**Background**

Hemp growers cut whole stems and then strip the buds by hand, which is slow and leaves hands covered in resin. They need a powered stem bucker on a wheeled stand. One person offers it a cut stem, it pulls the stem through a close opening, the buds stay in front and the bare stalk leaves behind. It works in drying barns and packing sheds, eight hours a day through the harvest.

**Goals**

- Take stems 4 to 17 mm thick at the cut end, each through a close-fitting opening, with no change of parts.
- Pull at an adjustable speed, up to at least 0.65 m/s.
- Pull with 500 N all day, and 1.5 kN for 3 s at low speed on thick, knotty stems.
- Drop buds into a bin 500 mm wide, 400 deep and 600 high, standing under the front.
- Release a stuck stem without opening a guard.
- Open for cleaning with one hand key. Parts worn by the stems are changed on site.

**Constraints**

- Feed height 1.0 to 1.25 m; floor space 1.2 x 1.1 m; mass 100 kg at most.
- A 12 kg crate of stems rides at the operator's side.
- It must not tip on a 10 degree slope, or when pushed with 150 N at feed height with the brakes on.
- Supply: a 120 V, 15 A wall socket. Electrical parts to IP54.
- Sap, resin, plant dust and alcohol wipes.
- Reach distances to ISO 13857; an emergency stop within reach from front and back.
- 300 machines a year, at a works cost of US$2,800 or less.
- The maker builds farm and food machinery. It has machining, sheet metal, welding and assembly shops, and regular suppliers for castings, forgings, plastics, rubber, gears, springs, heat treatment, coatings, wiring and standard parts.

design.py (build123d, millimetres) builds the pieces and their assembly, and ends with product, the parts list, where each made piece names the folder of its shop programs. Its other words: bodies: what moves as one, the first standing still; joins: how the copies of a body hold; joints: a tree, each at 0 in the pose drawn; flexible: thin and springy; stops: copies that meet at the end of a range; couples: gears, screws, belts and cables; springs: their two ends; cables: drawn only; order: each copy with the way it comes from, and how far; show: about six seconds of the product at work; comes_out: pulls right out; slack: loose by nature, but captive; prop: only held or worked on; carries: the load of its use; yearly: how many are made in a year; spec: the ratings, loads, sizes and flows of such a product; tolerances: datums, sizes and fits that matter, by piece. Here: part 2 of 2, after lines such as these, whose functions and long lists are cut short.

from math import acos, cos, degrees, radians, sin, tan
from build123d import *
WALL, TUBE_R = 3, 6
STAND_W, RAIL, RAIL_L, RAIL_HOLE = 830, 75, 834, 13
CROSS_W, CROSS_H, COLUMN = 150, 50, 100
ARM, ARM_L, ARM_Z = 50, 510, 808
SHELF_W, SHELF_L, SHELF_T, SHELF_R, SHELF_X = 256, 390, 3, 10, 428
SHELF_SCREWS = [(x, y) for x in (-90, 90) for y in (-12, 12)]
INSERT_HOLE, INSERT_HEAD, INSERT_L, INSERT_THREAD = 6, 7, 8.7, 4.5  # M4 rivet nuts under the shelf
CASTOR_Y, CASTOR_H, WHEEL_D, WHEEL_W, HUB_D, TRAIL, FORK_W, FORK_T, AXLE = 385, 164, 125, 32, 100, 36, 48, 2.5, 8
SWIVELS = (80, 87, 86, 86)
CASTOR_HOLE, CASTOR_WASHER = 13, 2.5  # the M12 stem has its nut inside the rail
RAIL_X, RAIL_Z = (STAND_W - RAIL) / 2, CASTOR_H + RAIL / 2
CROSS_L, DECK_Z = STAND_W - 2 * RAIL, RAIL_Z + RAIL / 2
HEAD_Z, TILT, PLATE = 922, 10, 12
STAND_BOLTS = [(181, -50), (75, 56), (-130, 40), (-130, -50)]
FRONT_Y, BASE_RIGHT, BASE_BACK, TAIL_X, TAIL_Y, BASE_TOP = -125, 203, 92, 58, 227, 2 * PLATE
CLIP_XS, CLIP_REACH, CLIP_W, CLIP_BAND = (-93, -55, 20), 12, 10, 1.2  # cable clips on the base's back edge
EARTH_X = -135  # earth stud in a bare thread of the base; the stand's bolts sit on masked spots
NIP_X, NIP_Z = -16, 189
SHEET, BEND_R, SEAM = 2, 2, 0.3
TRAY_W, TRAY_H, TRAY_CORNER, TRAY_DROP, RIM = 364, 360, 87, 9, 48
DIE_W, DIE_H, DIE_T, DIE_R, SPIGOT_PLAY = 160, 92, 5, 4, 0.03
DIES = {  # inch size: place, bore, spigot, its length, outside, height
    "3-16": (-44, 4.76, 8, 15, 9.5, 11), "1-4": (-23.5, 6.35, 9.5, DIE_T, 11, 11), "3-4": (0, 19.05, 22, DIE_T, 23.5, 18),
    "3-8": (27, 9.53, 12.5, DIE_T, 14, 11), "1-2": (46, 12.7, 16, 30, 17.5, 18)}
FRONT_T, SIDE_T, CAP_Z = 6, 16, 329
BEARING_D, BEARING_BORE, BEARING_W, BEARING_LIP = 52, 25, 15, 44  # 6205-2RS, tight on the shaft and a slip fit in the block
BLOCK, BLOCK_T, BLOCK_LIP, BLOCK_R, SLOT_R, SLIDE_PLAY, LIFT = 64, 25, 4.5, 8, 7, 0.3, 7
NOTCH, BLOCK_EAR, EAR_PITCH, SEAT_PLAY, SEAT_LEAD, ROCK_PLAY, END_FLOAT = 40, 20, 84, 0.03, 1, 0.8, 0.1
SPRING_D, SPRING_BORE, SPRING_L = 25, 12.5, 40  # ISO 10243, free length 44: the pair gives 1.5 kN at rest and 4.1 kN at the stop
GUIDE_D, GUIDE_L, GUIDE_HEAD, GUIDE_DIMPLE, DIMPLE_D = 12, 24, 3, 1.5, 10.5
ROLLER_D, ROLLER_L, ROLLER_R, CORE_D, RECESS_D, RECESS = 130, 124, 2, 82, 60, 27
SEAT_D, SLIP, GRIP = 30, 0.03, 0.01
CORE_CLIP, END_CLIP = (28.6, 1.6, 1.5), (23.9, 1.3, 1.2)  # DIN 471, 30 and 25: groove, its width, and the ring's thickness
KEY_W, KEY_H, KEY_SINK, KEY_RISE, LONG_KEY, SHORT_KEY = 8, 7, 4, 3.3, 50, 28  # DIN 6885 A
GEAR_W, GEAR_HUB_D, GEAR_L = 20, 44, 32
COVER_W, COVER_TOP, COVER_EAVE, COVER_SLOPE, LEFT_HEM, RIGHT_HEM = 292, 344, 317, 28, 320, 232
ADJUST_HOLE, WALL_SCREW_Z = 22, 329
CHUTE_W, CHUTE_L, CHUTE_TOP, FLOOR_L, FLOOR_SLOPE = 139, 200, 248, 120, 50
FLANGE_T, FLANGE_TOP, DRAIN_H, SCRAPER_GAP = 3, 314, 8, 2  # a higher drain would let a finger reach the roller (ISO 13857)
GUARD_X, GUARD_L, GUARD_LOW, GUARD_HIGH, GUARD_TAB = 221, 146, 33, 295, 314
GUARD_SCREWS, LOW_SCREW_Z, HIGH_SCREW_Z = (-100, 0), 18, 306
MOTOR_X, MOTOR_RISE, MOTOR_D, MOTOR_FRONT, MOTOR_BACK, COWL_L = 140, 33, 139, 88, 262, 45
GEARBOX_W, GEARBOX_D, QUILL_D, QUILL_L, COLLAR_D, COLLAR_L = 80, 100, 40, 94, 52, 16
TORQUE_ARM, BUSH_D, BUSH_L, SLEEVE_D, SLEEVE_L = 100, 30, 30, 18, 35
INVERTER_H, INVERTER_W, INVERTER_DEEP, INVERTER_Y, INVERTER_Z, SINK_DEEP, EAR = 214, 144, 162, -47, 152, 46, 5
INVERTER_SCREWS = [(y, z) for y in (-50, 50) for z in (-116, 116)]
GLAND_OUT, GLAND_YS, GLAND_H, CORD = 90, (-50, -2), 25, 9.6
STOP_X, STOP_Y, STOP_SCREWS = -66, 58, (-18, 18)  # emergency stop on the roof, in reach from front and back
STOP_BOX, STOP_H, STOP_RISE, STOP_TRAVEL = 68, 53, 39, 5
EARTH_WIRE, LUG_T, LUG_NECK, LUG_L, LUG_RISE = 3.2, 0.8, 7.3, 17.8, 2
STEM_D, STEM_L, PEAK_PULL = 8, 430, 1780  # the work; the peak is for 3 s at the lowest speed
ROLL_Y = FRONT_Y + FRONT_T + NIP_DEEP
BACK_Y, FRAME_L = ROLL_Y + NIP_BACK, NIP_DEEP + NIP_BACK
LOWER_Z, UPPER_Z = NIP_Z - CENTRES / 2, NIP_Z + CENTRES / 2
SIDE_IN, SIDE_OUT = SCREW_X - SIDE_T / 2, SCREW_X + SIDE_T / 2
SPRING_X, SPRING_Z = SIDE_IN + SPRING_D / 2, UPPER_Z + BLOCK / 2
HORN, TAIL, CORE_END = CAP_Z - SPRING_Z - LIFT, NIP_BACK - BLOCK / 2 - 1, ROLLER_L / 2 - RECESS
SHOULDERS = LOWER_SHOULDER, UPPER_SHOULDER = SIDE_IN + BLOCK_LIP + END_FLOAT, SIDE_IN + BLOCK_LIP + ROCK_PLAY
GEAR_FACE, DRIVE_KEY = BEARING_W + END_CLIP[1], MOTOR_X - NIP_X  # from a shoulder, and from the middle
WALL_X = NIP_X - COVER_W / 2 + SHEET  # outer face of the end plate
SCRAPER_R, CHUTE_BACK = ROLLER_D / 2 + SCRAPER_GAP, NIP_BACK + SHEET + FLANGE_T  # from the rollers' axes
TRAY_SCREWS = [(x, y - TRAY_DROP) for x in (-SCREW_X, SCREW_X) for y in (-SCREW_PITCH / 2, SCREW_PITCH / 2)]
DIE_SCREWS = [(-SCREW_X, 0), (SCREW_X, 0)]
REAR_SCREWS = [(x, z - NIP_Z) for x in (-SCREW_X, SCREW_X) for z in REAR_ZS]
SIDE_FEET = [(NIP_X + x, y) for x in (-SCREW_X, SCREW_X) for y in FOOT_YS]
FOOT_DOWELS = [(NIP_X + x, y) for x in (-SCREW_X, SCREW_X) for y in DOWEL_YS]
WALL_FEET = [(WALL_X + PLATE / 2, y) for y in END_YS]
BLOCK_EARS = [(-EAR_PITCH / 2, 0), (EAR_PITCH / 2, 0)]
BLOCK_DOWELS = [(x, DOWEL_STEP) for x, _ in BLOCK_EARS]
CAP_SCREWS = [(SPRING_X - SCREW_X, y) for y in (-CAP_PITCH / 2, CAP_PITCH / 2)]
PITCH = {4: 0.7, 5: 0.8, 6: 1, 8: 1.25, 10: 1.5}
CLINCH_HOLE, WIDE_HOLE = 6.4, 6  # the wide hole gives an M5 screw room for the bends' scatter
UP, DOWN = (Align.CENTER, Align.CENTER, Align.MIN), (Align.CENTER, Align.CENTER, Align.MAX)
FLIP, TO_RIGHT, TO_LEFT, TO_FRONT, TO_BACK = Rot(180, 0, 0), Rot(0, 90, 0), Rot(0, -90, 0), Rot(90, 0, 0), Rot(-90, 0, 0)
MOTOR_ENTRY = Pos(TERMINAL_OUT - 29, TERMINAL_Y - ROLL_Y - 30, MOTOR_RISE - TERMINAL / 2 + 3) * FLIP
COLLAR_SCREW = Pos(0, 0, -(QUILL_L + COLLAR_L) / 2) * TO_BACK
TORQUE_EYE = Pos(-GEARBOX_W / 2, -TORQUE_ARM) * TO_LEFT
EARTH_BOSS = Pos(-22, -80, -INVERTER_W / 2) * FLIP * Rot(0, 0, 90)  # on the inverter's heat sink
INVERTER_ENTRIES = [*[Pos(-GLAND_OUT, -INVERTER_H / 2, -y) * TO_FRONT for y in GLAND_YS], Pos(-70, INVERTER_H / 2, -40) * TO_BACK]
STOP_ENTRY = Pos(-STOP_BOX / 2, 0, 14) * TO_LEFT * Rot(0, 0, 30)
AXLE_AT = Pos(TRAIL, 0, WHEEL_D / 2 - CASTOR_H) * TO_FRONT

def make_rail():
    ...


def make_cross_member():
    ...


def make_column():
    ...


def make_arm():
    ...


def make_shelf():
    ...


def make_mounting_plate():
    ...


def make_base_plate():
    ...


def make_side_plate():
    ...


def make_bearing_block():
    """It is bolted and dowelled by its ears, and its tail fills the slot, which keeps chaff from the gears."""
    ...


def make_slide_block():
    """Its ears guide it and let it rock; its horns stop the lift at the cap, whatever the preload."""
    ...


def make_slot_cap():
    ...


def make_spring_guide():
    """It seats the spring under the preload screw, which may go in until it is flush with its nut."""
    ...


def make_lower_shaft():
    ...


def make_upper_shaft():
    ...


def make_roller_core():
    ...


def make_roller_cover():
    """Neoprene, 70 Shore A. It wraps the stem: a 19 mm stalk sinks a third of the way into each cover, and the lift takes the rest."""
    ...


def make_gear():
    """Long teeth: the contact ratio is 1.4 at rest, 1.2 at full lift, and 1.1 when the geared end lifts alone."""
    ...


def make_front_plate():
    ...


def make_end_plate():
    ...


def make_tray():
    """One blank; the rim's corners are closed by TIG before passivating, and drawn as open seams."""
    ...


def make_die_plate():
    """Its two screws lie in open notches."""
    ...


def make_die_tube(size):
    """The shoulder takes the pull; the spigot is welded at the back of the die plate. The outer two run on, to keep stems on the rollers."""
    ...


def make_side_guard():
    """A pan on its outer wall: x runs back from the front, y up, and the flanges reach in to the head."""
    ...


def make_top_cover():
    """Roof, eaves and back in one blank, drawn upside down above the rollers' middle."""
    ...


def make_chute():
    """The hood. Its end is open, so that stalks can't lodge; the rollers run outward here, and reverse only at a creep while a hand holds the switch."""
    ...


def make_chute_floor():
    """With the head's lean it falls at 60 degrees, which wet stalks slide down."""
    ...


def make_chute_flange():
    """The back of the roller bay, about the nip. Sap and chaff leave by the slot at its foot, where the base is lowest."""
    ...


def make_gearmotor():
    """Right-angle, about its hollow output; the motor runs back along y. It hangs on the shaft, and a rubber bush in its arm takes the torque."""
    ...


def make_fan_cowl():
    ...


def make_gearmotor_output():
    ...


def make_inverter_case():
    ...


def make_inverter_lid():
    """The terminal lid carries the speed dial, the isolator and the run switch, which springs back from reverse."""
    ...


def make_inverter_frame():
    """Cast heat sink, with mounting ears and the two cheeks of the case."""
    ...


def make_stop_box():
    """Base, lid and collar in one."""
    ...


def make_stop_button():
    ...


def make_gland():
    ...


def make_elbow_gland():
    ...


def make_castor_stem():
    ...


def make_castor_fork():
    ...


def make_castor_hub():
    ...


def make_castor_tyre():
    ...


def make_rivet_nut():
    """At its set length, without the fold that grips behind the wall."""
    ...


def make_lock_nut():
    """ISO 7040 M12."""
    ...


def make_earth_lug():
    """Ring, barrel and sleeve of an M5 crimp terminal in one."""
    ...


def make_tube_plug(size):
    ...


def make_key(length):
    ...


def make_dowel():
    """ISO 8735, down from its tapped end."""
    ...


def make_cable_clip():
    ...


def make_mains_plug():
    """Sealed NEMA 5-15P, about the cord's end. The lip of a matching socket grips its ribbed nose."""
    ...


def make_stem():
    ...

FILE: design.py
def make_circlip(groove, _, thickness):
    with BuildPart() as clip:
        with BuildSketch():
            with Locations((0, 0.7)):
                Circle(groove / 2 + 2.5)
            with Locations((0, -groove / 2 - 1.5)):
                RectangleRounded(12, 6, 1.5)
                Rectangle(4, 10, mode=Mode.SUBTRACT)
                with GridLocations(8, 0, 2, 1):
                    Circle(1, mode=Mode.SUBTRACT)
            Circle(groove / 2, mode=Mode.SUBTRACT)
        extrude(amount=thickness)
    return clip.part


def ring(outside, bore, height):
    with BuildPart() as part:
        Cylinder(outside / 2, height, align=UP)
        Hole(bore / 2)
    return part.part

def make_screw(m, length, head):
    """ISO 4762 cap, ISO 7380 button, ISO 10642 sunk, ISO 4017 hex or ISO 4026 set."""
    with BuildPart() as screw:
        Cylinder(m / 2, length, align=DOWN)
        chamfer(screw.edges().sort_by(Axis.Z)[0], 0.6 if m > 4 else 0.4)
        if head == "cap":
            Cylinder({4: 7, 5: 8.5, 6: 10, 8: 13}[m] / 2, m, align=UP)
            chamfer(screw.edges().sort_by(Axis.Z)[-1], m / 10)
        elif head == "button":
            Cylinder(0.875 * m, 0.55 * m, align=UP)
            fillet(screw.edges().sort_by(Axis.Z)[-1], 0.45 * m)
        elif head == "sunk":
            Cone(m / 2, 1.12 * m, 0.62 * m, align=DOWN)
        elif head == "hex":
            with BuildSketch():
                RegularPolygon({8: 13, 10: 16}[m] / 2, 6, major_radius=False)
            extrude(amount={8: 5.3, 10: 6.4}[m])
        if head != "hex":
            with BuildSketch(screw.faces().sort_by(Axis.Z)[-1]):
                RegularPolygon({"cap": 0.38, "set": 0.25}.get(head, 0.31) * m, 6, major_radius=False)
            extrude(amount=-0.4 * m, mode=Mode.SUBTRACT)
    return screw.part


def make_nut(m, flats, height, flange=0):
    with BuildPart() as nut:
        with BuildSketch():
            RegularPolygon(flats / 2, 6, major_radius=False)
        extrude(amount=height)
        if flange:
            Cylinder(flange / 2, 1.5, align=UP)
        Hole(m / 2)
    return nut.part


# Places
HEAD = Pos(0, 0, HEAD_Z) * Rot(-TILT, 0, 0)
FACE = HEAD * Pos(NIP_X, FRONT_Y, NIP_Z) * TO_FRONT
REAR = HEAD * Pos(NIP_X, BACK_Y + SHEET, NIP_Z) * TO_FRONT
LOWER, UPPER = ROLLERS = [HEAD * Pos(NIP_X, ROLL_Y, z) * TO_RIGHT for z in (LOWER_Z, UPPER_Z)]
SIDES = [HEAD * Pos(NIP_X, ROLL_Y) * Rot(0, 0, a) * Pos(-SPRING_X, 0) for a in (0, 180)]
ENDS = [roller * Rot(0, 0, a) * Rot(0, b, 0) for roller, a in zip(ROLLERS, (0, 90)) for b in (180, 0)]
SEATS = [at * Pos(0, 0, SHOULDERS[n // 2]) for n, at in enumerate(ENDS)]
BLOCKS = [at * Pos(0, 0, SIDE_IN + n // 2 * ROCK_PLAY) for n, at in enumerate(ENDS)]
GEARS = [roller * FLIP * Pos(0, 0, shoulder + GEAR_FACE) for roller, shoulder in zip(ROLLERS, SHOULDERS)]
ON_EDGE = Plane.YZ.location
DRIVE = HEAD * Pos(MOTOR_X, ROLL_Y, LOWER_Z)
ANCHOR = LOWER * Pos(0, -TORQUE_ARM, SIDE_OUT)
INVERTER = HEAD * Pos(WALL_X, INVERTER_Y, INVERTER_Z) * TO_FRONT
STOP = HEAD * Pos(STOP_X, STOP_Y, COVER_TOP)
GLANDS = [INVERTER * at for at in INVERTER_ENTRIES] + [STOP * STOP_ENTRY]
OUTLET = HEAD * Pos(NIP_X, ROLL_Y + CHUTE_BACK)
CORNERS = [Pos(x, y, CASTOR_H) for y in (-CASTOR_Y, CASTOR_Y) for x in (-RAIL_X, RAIL_X)]
FORKS = [corner * Rot(0, 0, a) for corner, a in zip(CORNERS, SWIVELS)]
SHELF = Pos(SHELF_X, 0, ARM_Z + ARM / 2)
CLIPS = [HEAD * Pos(x, BASE_BACK, BASE_TOP - PLATE / 2) * TO_BACK * Rot(0, 0, a) * Pos(-CLIP_REACH, 0) for x, a in zip(CLIP_XS, (0, -90, -90))]
EARTHS = [INVERTER * EARTH_BOSS * Pos(0, 0, 1), HEAD * Pos(EARTH_X, BASE_BACK + 1, BASE_TOP - PLATE / 2) * TO_BACK * Rot(0, 0, 180)]
PLUG = Pos(CLIP_XS[0] - CLIP_REACH, 105, 400)
STEM = FACE * Pos(DIES["3-8"][0], 0, SHEET + DIE_T)
EAVE_X = NIP_X + COVER_W / 2

if __name__ == "__main__":
    rail, side_plate, block, slide = make_rail(), make_side_plate(), make_bearing_block(), make_slide_block()
    cap, guide = make_slot_cap(), make_spring_guide()
    core, cover, gear, long_key, short_key = make_roller_core(), make_roller_cover(), make_gear(), make_key(LONG_KEY), make_key(SHORT_KEY)
    stem, fork, hub, tyre, rivet_nut, plug = make_castor_stem(), make_castor_fork(), make_castor_hub(), make_castor_tyre(), make_rivet_nut(), make_tube_plug(RAIL)
    inner, outer, washer = ring(33.6, BEARING_BORE, BEARING_W), ring(BEARING_D, 33.7, BEARING_W), ring(16, 8.4, 1.6)
    tube = {size: FACE * Pos(DIES[size][0], 0, SHEET + DIE_T) * make_die_tube(size) for size in DIES}
    assembly = Compound(children=[
        Pos(-CROSS_L / 2, 0, DECK_Z - CROSS_H / 2) * ON_EDGE * make_cross_member(),  # Cross member-1
        *[Pos(x, RAIL_L / 2, RAIL_Z) * TO_FRONT * rail for x in (-RAIL_X, RAIL_X)],  # Rail
        Pos(0, 0, DECK_Z) * make_column(),  # Column-1
        Pos(COLUMN / 2, 0, ARM_Z) * ON_EDGE * make_arm(),  # Arm-1
        HEAD * make_mounting_plate(),  # Mounting plate-1
        SHELF * make_shelf(),  # Shelf-1
        *[SHELF * Pos(p) * rivet_nut for p in SHELF_SCREWS],  # Rivet nut
        *[SHELF * Pos(x, y, SHELF_T) * make_screw(4, 12, "sunk") for x, y in SHELF_SCREWS],  # Shelf screw
        *[Pos(x, s * RAIL_L / 2, RAIL_Z) * Rot(-s * 90, 0, 0) * plug for s in (-1, 1) for x in (-RAIL_X, RAIL_X)],  # Rail plug
        Pos(COLUMN / 2 + ARM_L, 0, ARM_Z) * TO_RIGHT * make_tube_plug(ARM),  # Arm plug-1
        *[at * Pos(0, 0, WALL) * ring(24, 13, CASTOR_WASHER) for at in CORNERS],  # Castor washer
        *[at * Pos(0, 0, WALL + CASTOR_WASHER) * make_lock_nut() for at in CORNERS],  # Castor nut
        *[at * stem for at in CORNERS],  # Castor stem
        *[at * fork for at in FORKS],  # Castor fork
        *[at * AXLE_AT * hub for at in FORKS],  # Castor hub
        *[at * AXLE_AT * tyre for at in FORKS],  # Castor tyre
        HEAD * Pos(0, 0, PLATE) * make_base_plate(),  # Base plate-1
        *[HEAD * Pos(x, y, BASE_TOP) * make_screw(8, 35, "hex") for x, y in STAND_BOLTS],  # Stand bolt
        *[HEAD * Pos(p) * FLIP * make_nut(8, 13, 8, 17.9) for p in STAND_BOLTS],  # Flange nut
        *[HEAD * Pos(NIP_X + x, ROLL_Y, LOWER_Z) * ON_EDGE * side_plate for x in (-SIDE_IN, SIDE_OUT)],  # Side plate
        *[HEAD * Pos(x, y, PLATE) * FLIP * make_screw(8, 30, "sunk") for x, y in SIDE_FEET],  # Foot screw
        LOWER * make_lower_shaft(),  # Lower shaft-1
        UPPER * make_upper_shaft(),  # Upper shaft-1
        *[at * core for at in ROLLERS],  # Roller core
        *[at * cover for at in ROLLERS],  # Roller cover
        *[at * Pos(SEAT_D / 2 - KEY_SINK, 0) * TO_RIGHT * long_key for at in ROLLERS],  # Long key
        LOWER * Pos(BEARING_BORE / 2 - KEY_SINK, 0, DRIVE_KEY) * TO_RIGHT * long_key,  # Long key-3
        *[at * Pos(BEARING_BORE / 2 - KEY_SINK, 0, GEAR_L / 2) * TO_RIGHT * short_key for at in GEARS],  # Short key
        *[at * Pos(0, 0, CORE_END + 0.05) * make_circlip(*CORE_CLIP) for at in ENDS],  # Circlip
        *[at * block for at in BLOCKS[:2]],  # Bearing block
        *[at * slide for at in BLOCKS[2:]],  # Slide block
        *[at * inner for at in SEATS],  # Inner ring
        *[at * outer for at in SEATS],  # Outer ring
        *[at * Pos(0, 0, BEARING_W + 0.05) * make_circlip(*END_CLIP) for at in SEATS],  # End circlip
        *[at * gear for at in GEARS],  # Gear
        *[at * Pos(0, 0, GEAR_L + 0.05) * make_circlip(*END_CLIP) for at in GEARS],  # End circlip
        *[at * Pos(x, y, BLOCK_T) * make_screw(8, 25, "hex") for at in BLOCKS[:2] for x, y in BLOCK_EARS],  # Block bolt
        *[at * Pos(x, y, BLOCK_T) * make_dowel() for at in BLOCKS[:2] for x, y in BLOCK_DOWELS],  # Dowel
        *[HEAD * Pos(x, y, PLATE) * FLIP * make_dowel() for x, y in FOOT_DOWELS],  # Dowel

        *[at * Pos(0, 0, SPRING_Z) * ring(SPRING_D, SPRING_BORE, SPRING_L) for at in SIDES],  # Spring
        *[at * Pos(0, 0, SPRING_Z + SPRING_L) * guide for at in SIDES],  # Spring guide
        *[at * Pos(0, 0, CAP_Z) * cap for at in SIDES],  # Slot cap
        *[at * Pos(x, y, CAP_Z + PLATE) * make_screw(6, 25, "sunk") for at in SIDES for x, y in CAP_SCREWS],  # Cap screw
        *[at * Pos(0, 0, SPRING_Z + SPRING_L + GUIDE_HEAD - GUIDE_DIMPLE + 25) * make_screw(10, 25, "set") for at in SIDES],  # Preload screw
        *[at * Pos(0, 0, CAP_Z + PLATE) * make_nut(10, 16, 8.4) for at in SIDES],  # Jam nut
        DRIVE * make_gearmotor(),  # Gearmotor-1

        DRIVE * Pos(0, MOTOR_BACK - COWL_L - ROLL_Y, MOTOR_RISE) * TO_BACK * make_fan_cowl(),  # Gearmotor cowl-1
        DRIVE * TO_RIGHT * make_gearmotor_output(),  # Gearmotor output-1
        DRIVE * TORQUE_EYE * ring(BUSH_D, SLEEVE_D, BUSH_L),  # Gearmotor bush-1
        ANCHOR * ring(SLEEVE_D, 10.2, SLEEVE_L),  # Gearmotor sleeve-1
        ANCHOR * Pos(0, 0, SLEEVE_L) * make_screw(10, 50, "hex"),  # Torque bolt-1
        DRIVE * TO_RIGHT * COLLAR_SCREW * Pos(0, 0, (BEARING_BORE - SLIP) / 2 + 12) * make_screw(8, 12, "set"),  # Hub screw-1
        DRIVE * MOTOR_ENTRY * make_elbow_gland(),  # Elbow gland-1
        HEAD * Pos(WALL_X, 0) * ON_EDGE * make_end_plate(),  # End plate-1
        *[HEAD * Pos(x, y, PLATE) * FLIP * make_screw(6, 25, "cap") for x, y in WALL_FEET],  # End screw
        INVERTER * make_inverter_frame(),  # Inverter frame-1
        INVERTER * make_inverter_case(),  # Inverter case-1
        INVERTER * make_inverter_lid(),  # Inverter lid-1
        *[INVERTER * Pos(-EAR, z, y) * TO_LEFT * make_screw(5, 16, "cap") for y, z in INVERTER_SCREWS],  # Inverter screw
        *[at * make_gland() for at in GLANDS],  # Gland
        *[at * make_cable_clip() for at in CLIPS],  # Cable clip
        *[at * Pos(CLIP_REACH, 0, 2 * CLIP_BAND) * make_screw(4, 10, "cap") for at in CLIPS],  # Clip screw
        *[at * Pos(0, 0, -1) * ring(10, 5.3, 1) for at in EARTHS],  # Earth washer
        *[at * make_earth_lug() for at in EARTHS],  # Earth lug
        *[at * Pos(0, 0, LUG_T) * ring(9.2, 5.1, 1.2) for at in EARTHS],  # Lock washer
        EARTHS[0] * Pos(0, 0, LUG_T + 1.2) * make_screw(5, 12, "cap"),  # Earth screw-1
        EARTHS[1] * Pos(0, 0, LUG_T + 1.2) * make_screw(5, 12, "cap"),  # Earth stud-1
        PLUG * make_mains_plug(),  # Mains plug-1
        HEAD * Pos(NIP_X, ROLL_Y, COVER_TOP) * FLIP * make_top_cover(),  # Top cover-1
        *[HEAD * Pos(EAVE_X - SHEET, y, HIGH_SCREW_Z) * TO_LEFT * (ring(8.7, 5, 2) + Pos(0, 0, -0.9) * ring(CLINCH_HOLE, 5, 0.9)) for y in GUARD_SCREWS],  # Clinch nut
        STOP * make_stop_box(),  # Emergency stop box-1
        STOP * make_stop_button(),  # Emergency stop button-1
        *[STOP * Pos(0, y, -SHEET) * FLIP * make_screw(4, 10, "cap") for y in STOP_SCREWS],  # Stop screw
        REAR * make_chute_flange(),  # Chute flange-1
        OUTLET * Pos(-CHUTE_W / 2, 0) * ON_EDGE * make_chute(),  # Chute-1
        OUTLET * Pos(CHUTE_W / 2, 0) * Rot(0, 0, 180) * ON_EDGE * make_chute_floor(),  # Chute floor-1
        *[REAR * Pos(x, y, -FLANGE_T) * FLIP * make_screw(8, 20, "button") for x, y in REAR_SCREWS],  # Chute screw
        HEAD * Pos(GUARD_X, FRONT_Y + GUARD_L / 2, (GUARD_LOW + GUARD_HIGH) / 2) * Rot(0, 0, 180) * ON_EDGE * make_side_guard(),  # Side guard-1
        *[HEAD * Pos(EAVE_X + SHEET, y, HIGH_SCREW_Z) * TO_RIGHT * make_screw(5, 8, "cap") for y in GUARD_SCREWS],  # Tab screw
        *[HEAD * Pos(BASE_RIGHT + SHEET, y, LOW_SCREW_Z) * TO_RIGHT * make_screw(5, 12, "cap") for y in GUARD_SCREWS],  # Guard screw
        *[HEAD * Pos(WALL_X - SHEET, y, WALL_SCREW_Z) * TO_LEFT * make_screw(5, 12, "cap") for y in GUARD_SCREWS],  # Guard screw
        FACE * make_front_plate(),  # Front plate-1
        FACE * Pos(0, -TRAY_DROP) * make_tray(),  # Tray-1
        *[FACE * Pos(x, y, SHEET) * washer for x, y in TRAY_SCREWS],  # Washer
        *[FACE * Pos(x, y, SHEET + 1.6) * make_screw(8, 25, "cap") for x, y in TRAY_SCREWS],  # Tray screw
        FACE * Pos(0, 0, SHEET) * make_die_plate(),  # Die plate-1
        tube["3-16"],  # Die tube A-1
        tube["1-4"],  # Die tube B-1
        tube["3-8"],  # Die tube C-1
        tube["1-2"],  # Die tube D-1
        tube["3-4"],  # Die tube E-1
        *[FACE * Pos(x, y, SHEET + DIE_T) * washer for x, y in DIE_SCREWS],  # Washer
        *[FACE * Pos(x, y, SHEET + DIE_T + 1.6) * make_screw(8, 30, "cap") for x, y in DIE_SCREWS],  # Die screw
        STEM * make_stem(),  # Stem-1
    ])


def point(at, *offset):
    return list((at * Pos(*offset)).position)


def way(at, *direction):
    return list((at * Pos(*direction)).position - at.position)


def lead(at, offset, direction, body="frame"):
    return [body, point(at, *offset), way(at, *Vector(*direction).normalized())]


def copies(name, *numbers):
    return [f"{name}-{n}" for n in numbers]


def made(name, material, finish, **more):
    return {name: {"folder": name.lower().replace(" ", "_"), "material": material, "finish": finish, **more}}


def unit(bought, material, finish, grams, *threads):
    return {"bought": bought, "material": material, "finish": finish, "grams": grams, "threads": list(threads)}


def thread(male, d, pitch, at, length):
    return {"male": male, "d": d, "pitch": pitch, "from": point(at, 0, 0, 0), "to": point(at, 0, 0, length)}


def put(names, direction, travel):
    return {"put": names if isinstance(names, list) else [names], "from": direction, "travel": travel}


RED, STEEL, STAINLESS, ALLOY = "#d8101c paint", "mild steel S235", "stainless steel 304", "aluminium 6061-T6"
CASTOR = "swivel castor 125 x 32, stem M12 x 25, total brake, 100 kg"
GEARMOTOR = ("shaft-mounted right-angle gearmotor 0.55 kW, 230 V three-phase, 1690 rpm, 15:1, 42 Nm rated and 120 Nm peak, hollow shaft 25, "
             "IP54, with torque arm and thermal cut-out")
VFD = ("inverter 0.75 kW, 120 V single-phase to 230 V three-phase, 4.3 A and 200% for 3 s, input limited to 12 A, IP66, with input fuse, isolator, "
       "speed dial, hold-to-run reverse at 1 Hz, inputs for safe stop and motor cut-out, overload trip and restart lock")
STATION = "emergency stop station 68 x 68, 40 mm head, twist release, 1 NC, IP65, with two M4 inserts in its base"
ABOVE, BELOW, AHEAD, BEHIND = way(HEAD, 0, 0, 1), way(HEAD, 0, 0, -1), way(HEAD, 0, -1, 0), way(HEAD, 0, 1, 0)
LEFT, RIGHT, TOP, BOTTOM = [-1, 0, 0], [1, 0, 0], [0, 0, 1], [0, 0, -1]
FOUR = (1, 2, 3, 4)


def roller_parts(n, shaft_name):
    return [shaft_name, *[f"{name}-{n}" for name in ("Roller core", "Roller cover", "Long key", "Short key", "Gear")], f"End circlip-{n + 4}",
            *[f"{name}-{k}" for name in ("Circlip", "Inner ring", "End circlip") for k in (2 * n - 1, 2 * n)]]


def roller_steps(n, shaft_name, block_name):
    """The blocks go on first; each bearing is then pressed home by its inner ring, and slips into its block."""
    return [{"group": f"drum {n}", "steps": [{"put": [f"Roller core-{n}"]}, put(f"Roller cover-{n}", LEFT, 130)]},
            {"group": f"roller {n}", "steps": [
                {"put": [shaft_name]}, put(f"Long key-{n}", BELOW, 15), put(f"@drum {n}", LEFT, 200),
                *[put(names, side, 180) for end, k, side in ((1, 2 * n - 1, LEFT), (2, 2 * n, RIGHT))
                  for names in (f"Circlip-{k}", f"{block_name}-{end}", [f"Inner ring-{k}", f"Outer ring-{k}"], f"End circlip-{k}")]]}]


product = {
    "name": "Stem bucker on a wheeled stand",
    "yearly": 300,
    "pieces": {
        **made("Cross member", STEEL, RED), **made("Rail", STEEL, RED), **made("Column", STEEL, RED), **made("Arm", STEEL, RED),
        **made("Mounting plate", STEEL, RED), **made("Shelf", STAINLESS, "stainless steel"),
        **made("Base plate", ALLOY, "dark grey anodised aluminium"), **made("Side plate", ALLOY, "black anodised aluminium"),
        **made("Front plate", ALLOY, "black anodised aluminium"), **made("End plate", ALLOY, "black anodised aluminium"),
        **made("Bearing block", ALLOY, "dark grey anodised aluminium"), **made("Slide block", ALLOY, "dark grey anodised aluminium"),
        **made("Slot cap", STEEL, "zinc steel", threads=[thread(False, 10, PITCH[10], Pos(), PLATE)]),
        **made("Spring guide", "free-cutting steel 11SMnPb30", "zinc steel"),
        **made("Lower shaft", "stainless steel 303", "stainless steel"), **made("Upper shaft", "stainless steel 303", "stainless steel"),
        **made("Roller core", ALLOY, "aluminium"), **made("Roller cover", "rubber CR", "black rubber"), **made("Gear", "steel C45", "blackened steel"),
        **made("Top cover", "aluminium 5052-H32", "aluminium"), **made("Side guard", "aluminium 5052-H32", "aluminium"),
        **{name: piece for part in ("Chute", "Chute floor", "Chute flange") for name, piece in made(part, "aluminium 5052-H32", "aluminium").items()},
        **made("Tray", STAINLESS, "stainless steel"), **made("Die plate", STAINLESS, "polished stainless steel"),
        **{name: piece for letter in "ABCDE" for name, piece in made(f"Die tube {letter}", STAINLESS, "stainless steel").items()},
        "Gearmotor": unit(GEARMOTOR, "aluminium", "#e02a1c paint", 13000, thread(False, 20, 1.5, MOTOR_ENTRY, -12)),
        "Gearmotor cowl": unit(GEARMOTOR, "mild steel", "#e02a1c paint", 250),
        "Gearmotor output": unit(GEARMOTOR, "steel C45", "steel", 800, thread(False, 8, 1.25, COLLAR_SCREW * Pos(0, 0, BEARING_BORE / 2), (COLLAR_D - BEARING_BORE) / 2)),
        "Gearmotor bush": unit(GEARMOTOR, "rubber NBR", "black rubber", 16), "Gearmotor sleeve": unit(GEARMOTOR, "mild steel", "zinc steel", 47),
        "Emergency stop box": unit(STATION, "ABS V0", "yellow plastic", 114, thread(False, 20, 1.5, STOP_ENTRY, -12), *[thread(False, 4, PITCH[4], Pos(0, y), 10) for y in STOP_SCREWS]),
        "Emergency stop button": unit(STATION, "PA6", "red plastic", 14),
        "Spring": unit("die spring ISO 10243, heavy load, 25 x 44, free length 44, 187 N/mm", "spring steel", "red paint", 70),
        "Inverter frame": unit(VFD, "aluminium", "light grey paint", 1100, thread(False, 5, PITCH[5], EARTH_BOSS, -12)),
        "Inverter case": unit(VFD, "PC-ABS V0", "#3c414b plastic", 1500, *[thread(False, 20, 1.5, at, -12) for at in INVERTER_ENTRIES]),
        "Inverter lid": unit(VFD, "PC-ABS V0", "#f4532c plastic", 300),
        "Gland": unit("cable gland M20 x 1.5, IP68", "PA6", "black plastic", 13, thread(True, 20, 1.5, Pos(), -9)),
        "Elbow gland": unit("elbow cable gland M20 x 1.5, IP68", "PA6", "black plastic", 20, thread(True, 20, 1.5, Pos(), -9)),
        "Castor stem": unit(CASTOR, "zinc steel", "zinc steel", 90, thread(True, 12, 1.75, Pos(), 25)),
        "Castor fork": unit(CASTOR, "zinc steel", "zinc steel", 330),  # its brake pedal locks wheel and swivel, and is drawn as part of it
        "Castor hub": unit(CASTOR, "PP", "#a4a6b0 plastic", 180),
        "Castor tyre": unit(CASTOR, "rubber", "#63666c rubber", 170),
        "Rivet nut": unit("knurled rivet nut M4 with small countersunk head, for hole 6 and sheet to 3, steel", "zinc steel", "zinc steel", 1, thread(False, 4, PITCH[4], Pos(0, 0, -INSERT_L), INSERT_THREAD)),
        "Earth lug": unit("crimp ring terminal M5, blue, 1.5-2.5 mm2", "copper, tinned", "tin", 1),
        "Lock washer": unit("spring lock washer M5, DIN 127 B, 5.1 x 9.2 x 1.2", "spring steel", "zinc steel", 0.4),  # drawn closed
        "Rail plug": unit("ribbed plug for tube 75 x 75 x 3", "polyethylene", "black plastic", 35),
        "Arm plug": unit("ribbed plug for tube 50 x 50 x 3", "polyethylene", "black plastic", 15),
        "Long key": unit("parallel key DIN6885 A 8 x 7 x 50, steel C45", "steel C45", "bright steel", 21),
        "Short key": unit("parallel key DIN6885 A 8 x 7 x 28, steel C45", "steel C45", "bright steel", 11),
        "Dowel": unit("pull-out dowel pin 6 m6 x 24 with internal thread M4, ISO 8735, hardened stainless steel C1", "stainless steel 420", "stainless steel", 4.6),
        "Circlip": unit("shaft circlip DIN 471 30 x 1.5, groove 28.6 x 1.6", "spring steel", "blackened spring steel", 3) | {"flexible": True},
        "End circlip": unit("shaft circlip DIN 471 25 x 1.2, groove 23.9 x 1.3", "spring steel", "blackened spring steel", 2) | {"flexible": True},
        "Cable clip": unit("nylon P-clip 10 mm, 10 wide, M4, black", "PA6", "black plastic", 1),
        "Mains plug": unit("sealed plug NEMA 5-15P, IP54 or better in its matching socket, on a three-core cord SJT 14/3, 125 V 15 A", "PVC", "black plastic", 50),
        "Stem": unit("hemp stem", "bamboo", "#7d8f45 paint", 15) | {"prop": True},
        "Flange nut": unit("serrated flange nut M8, class 8, zinc plated, DIN 6923", "steel, class 8", "zinc steel", 8, thread(False, 8, 1.25, Pos(), 8)),
        "Inner ring": {"bought": "BEARING 6205"}, "Outer ring": {"bought": "BEARING 6205"},  # sealed on both sides, drawn as two rings
        **{name: {"bought": size, "finish": "stainless steel"} for name, size in {
            "Castor washer": "ISO7089 M12", "Castor nut": "ISO7040 M12", "Chute screw": "ISO7380 M8x20", "Tab screw": "ISO4762 M5x8",
            "Earth washer": "ISO7089 M5", "Earth screw": "ISO4762 M5x12", "Earth stud": "ISO4762 M5x12", "Stop screw": "ISO4762 M4x10",
            "Clip screw": "ISO4762 M4x10", "Washer": "ISO7089 M8", "Jam nut": "ISO4032 M10", "Clinch nut": "CLINCH M5",
            "Shelf screw": "ISO10642 M4x12", "Stand bolt": "ISO4017 M8x35", "Foot screw": "ISO10642 M8x30", "Hub screw": "ISO4026 M8x12",
            "Cap screw": "ISO10642 M6x25", "Preload screw": "ISO4026 M10x25", "Block bolt": "ISO4017 M8x25", "End screw": "ISO4762 M6x25",
            "Inverter screw": "ISO4762 M5x16", "Torque bolt": "ISO4017 M10x50", "Guard screw": "ISO4762 M5x12",
            "Tray screw": "ISO4762 M8x25", "Die screw": "ISO4762 M8x30"}.items()}},
    "bodies": {
        "frame": [],
        "lower roller": roller_parts(1, "Lower shaft-1") + ["Long key-3", "Gearmotor output-1", "Hub screw-1"],
        "slides": copies("Slide block", 1, 2) + copies("Outer ring", 3, 4),
        "upper roller": roller_parts(2, "Upper shaft-1"),
        "stem": ["Stem-1"], "plug": ["Mains plug-1"], "button": ["Emergency stop button-1"],
        **{f"fork {n}": [f"Castor fork-{n}"] for n in FOUR},
        **{f"wheel {n}": [f"Castor hub-{n}", f"Castor tyre-{n}"] for n in FOUR}},
    # Shelf, foot, hub, cap, end and inverter screws, block bolts and the torque bolt also get threadlocker; only their threads are listed
    "joins": [
        *[[name, "Cross member-1", "weld"] for name in ("Rail-1", "Rail-2", "Column-1")],  # MIG fillets all round, their beads not drawn
        ["Arm-1", "Column-1", "weld"], ["Mounting plate-1", "Column-1", "weld"],  # MIG
        *[[f"Die tube {letter}-1", "Die plate-1", "weld"] for letter in "ABCDE"],  # TIG
        ["Chute-1", "Chute floor-1", "weld"], ["Chute-1", "Chute flange-1", "weld"], ["Chute floor-1", "Chute flange-1", "weld"],  # TIG
        *[[f"Rivet nut-{n}", "Arm-1", "crimp"] for n in FOUR],
        # The plugs grip by ribs that fold over, drawn at the tube's bore
        *[[f"Rail plug-{n}", f"Rail-{2 - n % 2}", "press"] for n in FOUR], ["Arm plug-1", "Arm-1", "press"],
        *[[f"Roller cover-{n}", f"Roller core-{n}", "overmould"] for n in (1, 2)],  # vulcanised on the primed core
        *[[f"Clinch nut-{n}", "Top cover-1", "press"] for n in (1, 2)],  # the sheet flows into their undercut, drawn plain
        *[[f"Dowel-{n + k}", piece, "press"] for n in FOUR for k, mate in ((0, f"Bearing block-{(n + 1) // 2}"), (4, "Base plate-1"))
          for piece in (f"Side plate-{(n + 1) // 2}", mate)],
        *[[f"Inner ring-{n}", seat, "press"] for n, seat in zip(FOUR, 2 * ["Lower shaft-1"] + 2 * ["Upper shaft-1"])]],
    "joints": [
        {"name": "drive", "type": "hinge", "on": "frame", "moves": "lower roller", "at": point(LOWER, 0, 0, 0), "axis": LEFT},
        {"name": "lift", "type": "slide", "on": "frame", "moves": "slides", "at": point(UPPER, 0, 0, 0), "axis": ABOVE, "range": [0, LIFT]},
        {"name": "follow", "type": "hinge", "on": "slides", "moves": "upper roller", "at": point(UPPER, 0, 0, 0), "axis": LEFT},
        {"name": "feed", "type": "slide", "on": "frame", "moves": "stem", "at": point(STEM, 0, 0, 0), "axis": BEHIND, "range": [-STEM_L - 30, 0], "comes_out": True},
        {"name": "stop", "type": "slide", "on": "frame", "moves": "button", "at": point(STOP, 0, 0, STOP_H), "axis": BELOW, "range": [0, STOP_TRAVEL]},
        {"name": "dangle", "type": "hinge", "on": "frame", "moves": "plug", "at": point(PLUG, 0, 0, 0), "axis": TOP, "slack": True},
        *[{"name": f"swivel {n}", "type": "hinge", "on": "frame", "moves": f"fork {n}", "at": point(at, 0, 0, 0), "axis": TOP} for n, at in zip(FOUR, FORKS)],
        *[{"name": f"roll {n}", "type": "hinge", "on": f"fork {n}", "moves": f"wheel {n}", "at": point(at * AXLE_AT, 0, 0, 0), "axis": way(at, 0, 1, 0)} for n, at in zip(FOUR, FORKS)]],
    "stops": [{"joint": "lift", "at": 0, "between": ["Slide block-1", "Side plate-1"]},
              {"joint": "lift", "at": LIFT, "between": ["Slide block-1", "Slot cap-1"]}],
    "couples": [{"follows": "follow", "drive": "drive", "ratio": -1, "between": ["Gear-2", "Gear-1"]}],  # they run in food-grade grease

    "cables": [
        {"d": CORD, "finish": "black rubber", "through": [  # inverter to motor: three phases, earth, and two cores from the cut-out to the trip input
            lead(GLANDS[0], (0, 0, 0), (0, 0, 1)), lead(GLANDS[0], (0, 0, GLAND_H), (0, 0, 1)),
            lead(HEAD, (-218, -90, -55), (5, 2, -6)), lead(HEAD, (-156, -40, -87), (3, 4, 1)), lead(HEAD, (-134, 45, -42), (1, 5, 4)),
            *[lead(at, (0, 0, CORD / 2 + CLIP_BAND), (0, 1, 0)) for at in CLIPS[1:]], lead(HEAD, (54, 118, 38), (4, 3, 5)), lead(HEAD, (MOTOR_X, 141, 76), (8, 0, 1)),
            lead(DRIVE * MOTOR_ENTRY, (-GLAND_H, 0, GLAND_H - 5), (1, 0, 0)), lead(DRIVE * MOTOR_ENTRY, (-CORD, 0, GLAND_H - 5), (1, 0, 0))]},
        {"d": CORD / 2, "finish": "black rubber", "through": [  # its six cores turn through the elbow into the terminal box, drawn as one
            lead(DRIVE * MOTOR_ENTRY, (-CORD, 0, GLAND_H - 5), (1, 0, 0)), lead(DRIVE * MOTOR_ENTRY, (0, 0, GLAND_H - 5 - CORD), (0, 0, -1)),
            lead(DRIVE * MOTOR_ENTRY, (0, 0, -12), (0, 0, -1))]},
        {"d": CORD, "finish": "black rubber", "through": [  # two cores from the safe stop input to the emergency stop, with slack to lift the cover aside
            lead(GLANDS[2], (0, 0, 0), (0, 0, 1)), lead(GLANDS[2], (0, 0, GLAND_H), (0, 0, 1)), lead(HEAD, (-240, 70, 345), (0, 1, 0)), lead(HEAD, (-195, 100, 355), (1, 0, 0)),
            lead(GLANDS[3], (0, 0, GLAND_H), (0, 0, -1)), lead(GLANDS[3], (0, 0, 0), (0, 0, -1))]},
        {"d": EARTH_WIRE, "finish": "green plastic", "through": [  # earth wire, from the inverter to head and stand
            lead(EARTHS[0], (LUG_NECK + 2, 0, LUG_RISE), (1, 0, 0)), lead(EARTHS[0], (LUG_L, 0, LUG_RISE), (1, 0, 0)), lead(HEAD, (-178, 72, 22), (0, 1, 0)),
            lead(EARTHS[1], (LUG_L, 0, LUG_RISE), (-1, 0, 0)), lead(EARTHS[1], (LUG_NECK + 2, 0, LUG_RISE), (-1, 0, 0))]},
        {"d": CORD, "finish": "black rubber", "through": [  # mains: live, neutral and earth
            lead(GLANDS[1], (0, 0, 0), (0, 0, 1)), lead(GLANDS[1], (0, 0, GLAND_H), (0, 0, 1)),
            lead(HEAD, (-224, -10, -24), (3, 5, 0)), lead(HEAD, (-195, 85, 22), (1, 2, 2)), lead(HEAD, (-145, 105, 66), (1, 0, 0)),
            lead(CLIPS[0], (0, 0, CORD / 2 + CLIP_BAND), (0, 1, 0)), lead(PLUG, (0, 0, 300), BOTTOM), lead(PLUG, (0, 0, 0), BOTTOM, "plug")]}],
    "springs": [{"copy": f"Spring-{n}", "from": ["slides", point(at, 0, 0, SPRING_Z)], "to": ["frame", point(at, 0, 0, SPRING_Z + SPRING_L)]} for n, at in zip((1, 2), SIDES)],
    "order": [
        {"put": ["Cross member-1"]}, put("Rail-1", LEFT, 30), put("Rail-2", RIGHT, 30), put("Column-1", TOP, 30),
        put("Arm-1", RIGHT, 30), put("Mounting plate-1", ABOVE, 30),
        *[put([f"Castor {name}-{n}" for name in ("stem", "fork", "hub", "tyre")], BOTTOM, 40) for n in FOUR],
        *[{"put": copies(name, n, n + 1), "path": [[0, 0, 24], [0, out, 0]]} for name in ("Castor washer", "Castor nut") for n, out in ((1, -50), (3, 50))],
        put(copies("Rail plug", 1, 2), [0, -1, 0], 30), put(copies("Rail plug", 3, 4), [0, 1, 0], 30), put("Arm plug-1", RIGHT, 30),
        put(copies("Rivet nut", *FOUR), TOP, 15), put("Shelf-1", TOP, 20), put(copies("Shelf screw", *FOUR), TOP, 20),
        *roller_steps(1, "Lower shaft-1", "Bearing block"), *roller_steps(2, "Upper shaft-1", "Slide block"),
        {"group": "roller frame", "steps": [{"put": ["Base plate-1"]}, put(copies("Side plate", 1, 2), ABOVE, 20), put(copies("Foot screw", *FOUR), BELOW, 40),
                                            put(copies("Dowel", 5, 6, 7, 8), BELOW, 30)]},
        put("@roller frame", ABOVE, 40), put(copies("Stand bolt", *FOUR), ABOVE, 45), put(copies("Flange nut", *FOUR), BELOW, 20),
        put("@roller 1", BEHIND, 160), put(copies("Block bolt", 1, 2), LEFT, 30), put(copies("Block bolt", 3, 4), RIGHT, 30),
        put(copies("Dowel", 1, 2), LEFT, 30), put(copies("Dowel", 3, 4), RIGHT, 30),
        put("@roller 2", ABOVE, 150), put(copies("Spring", 1, 2), ABOVE, 60), put(copies("Spring guide", 1, 2), ABOVE, 60),
        put(copies("Slot cap", 1, 2), ABOVE, 20), put(copies("Cap screw", *FOUR), ABOVE, 35),
        put(copies("Preload screw", 1, 2), ABOVE, 30), put(copies("Jam nut", 1, 2), ABOVE, 20),
        {"put": copies("Short key", 1, 2), "path": [way(HEAD, 0, 0, -KEY_H), [-SHORT_KEY, 0, 0]]}, put("Long key-3", BELOW, 12),
        put("Gear-1", LEFT, 60), put("Gear-2", LEFT, 60), put(copies("End circlip", 5, 6), LEFT, 20),
        put([f"Gearmotor{name}-1" for name in ("", " cowl", " output", " bush", " sleeve")], RIGHT, 150),
        put("Torque bolt-1", RIGHT, 55), put("Hub screw-1", BEHIND, 25), put("Elbow gland-1", BELOW, 15),
        put("End plate-1", LEFT, 30), put(copies("End screw", 1, 2), BELOW, 35),
        put(["Inverter frame-1", "Inverter case-1", "Inverter lid-1"], LEFT, 30), put(copies("Inverter screw", *FOUR), LEFT, 25),
        put(copies("Gland", 1, 2), BELOW, 20), put("Gland-3", ABOVE, 20),
        *[put(name, BEHIND, 30) for n, screw in ((1, "Earth screw-1"), (2, "Earth stud-1")) for name in (f"Earth washer-{n}", f"Earth lug-{n}", f"Lock washer-{n}", screw)],
        put(copies("Cable clip", 1, 2, 3), BEHIND, 20), put(copies("Clip screw", 1, 2, 3), BEHIND, 20), put("Mains plug-1", [0, 1, 0], 30),
        {"group": "cover", "steps": [
            {"put": ["Top cover-1"]}, put(copies("Clinch nut", 1, 2), LEFT, 10),
            put(["Emergency stop box-1", "Emergency stop button-1"], ABOVE, 20), put(copies("Stop screw", 1, 2), BELOW, 20), put("Gland-4", LEFT, 20)]},
        put("@cover", ABOVE, 330), put(copies("Guard screw", 3, 4), LEFT, 20),
        {"group": "outlet", "steps": [{"put": ["Chute flange-1"]}, put("Chute-1", BEHIND, 30), put("Chute floor-1", BEHIND, 250)]},
        put("@outlet", BEHIND, 220), put(copies("Chute screw", *FOUR), BEHIND, 30),
        put("Side guard-1", RIGHT, 130), put(copies("Guard screw", 1, 2) + copies("Tab screw", 1, 2), RIGHT, 20),
        put("Front plate-1", AHEAD, 30), put("Tray-1", AHEAD, 30), put(copies("Washer", *FOUR), AHEAD, 10), put(copies("Tray screw", *FOUR), AHEAD, 35),
        {"group": "die", "steps": [{"put": ["Die plate-1"]}, put([f"Die tube {letter}-1" for letter in "ABCDE"], AHEAD, 40)]},
        put("@die", AHEAD, 60), put(copies("Washer", 5, 6), AHEAD, 10), put(copies("Die screw", 1, 2), AHEAD, 40),
        put("Stem-1", AHEAD, STEM_L + 20)],
    "show": [{"move": {"drive": turn, "feed": radians(turn) * ROLLER_D / 2}, "seconds": seconds, "steady": True} for turn, seconds in ((-250, 4), (0, 2))],
    # Frame and empty bearing blocks are first screwed up on a ground bar through both seats; each dowel hole gets its last reaming there, through both pieces
    "tolerances": {"together": [["Side plate", "Base plate"], ["Bearing block", "Side plate"]]},
    "carries": [{"on": ["Shelf-1"], "newtons": 150}],
    "spec": {"volts": 120, "watts": 550, "ip": 54,
             "loads": [{"on": "Die plate-1", "newtons": PEAK_PULL, "way": BEHIND, "at": point(STEM, 0, 0, 0)},
                       {"joint": "drive", "newton_metres": PEAK_PULL * ROLLER_D / 2000}]},
}
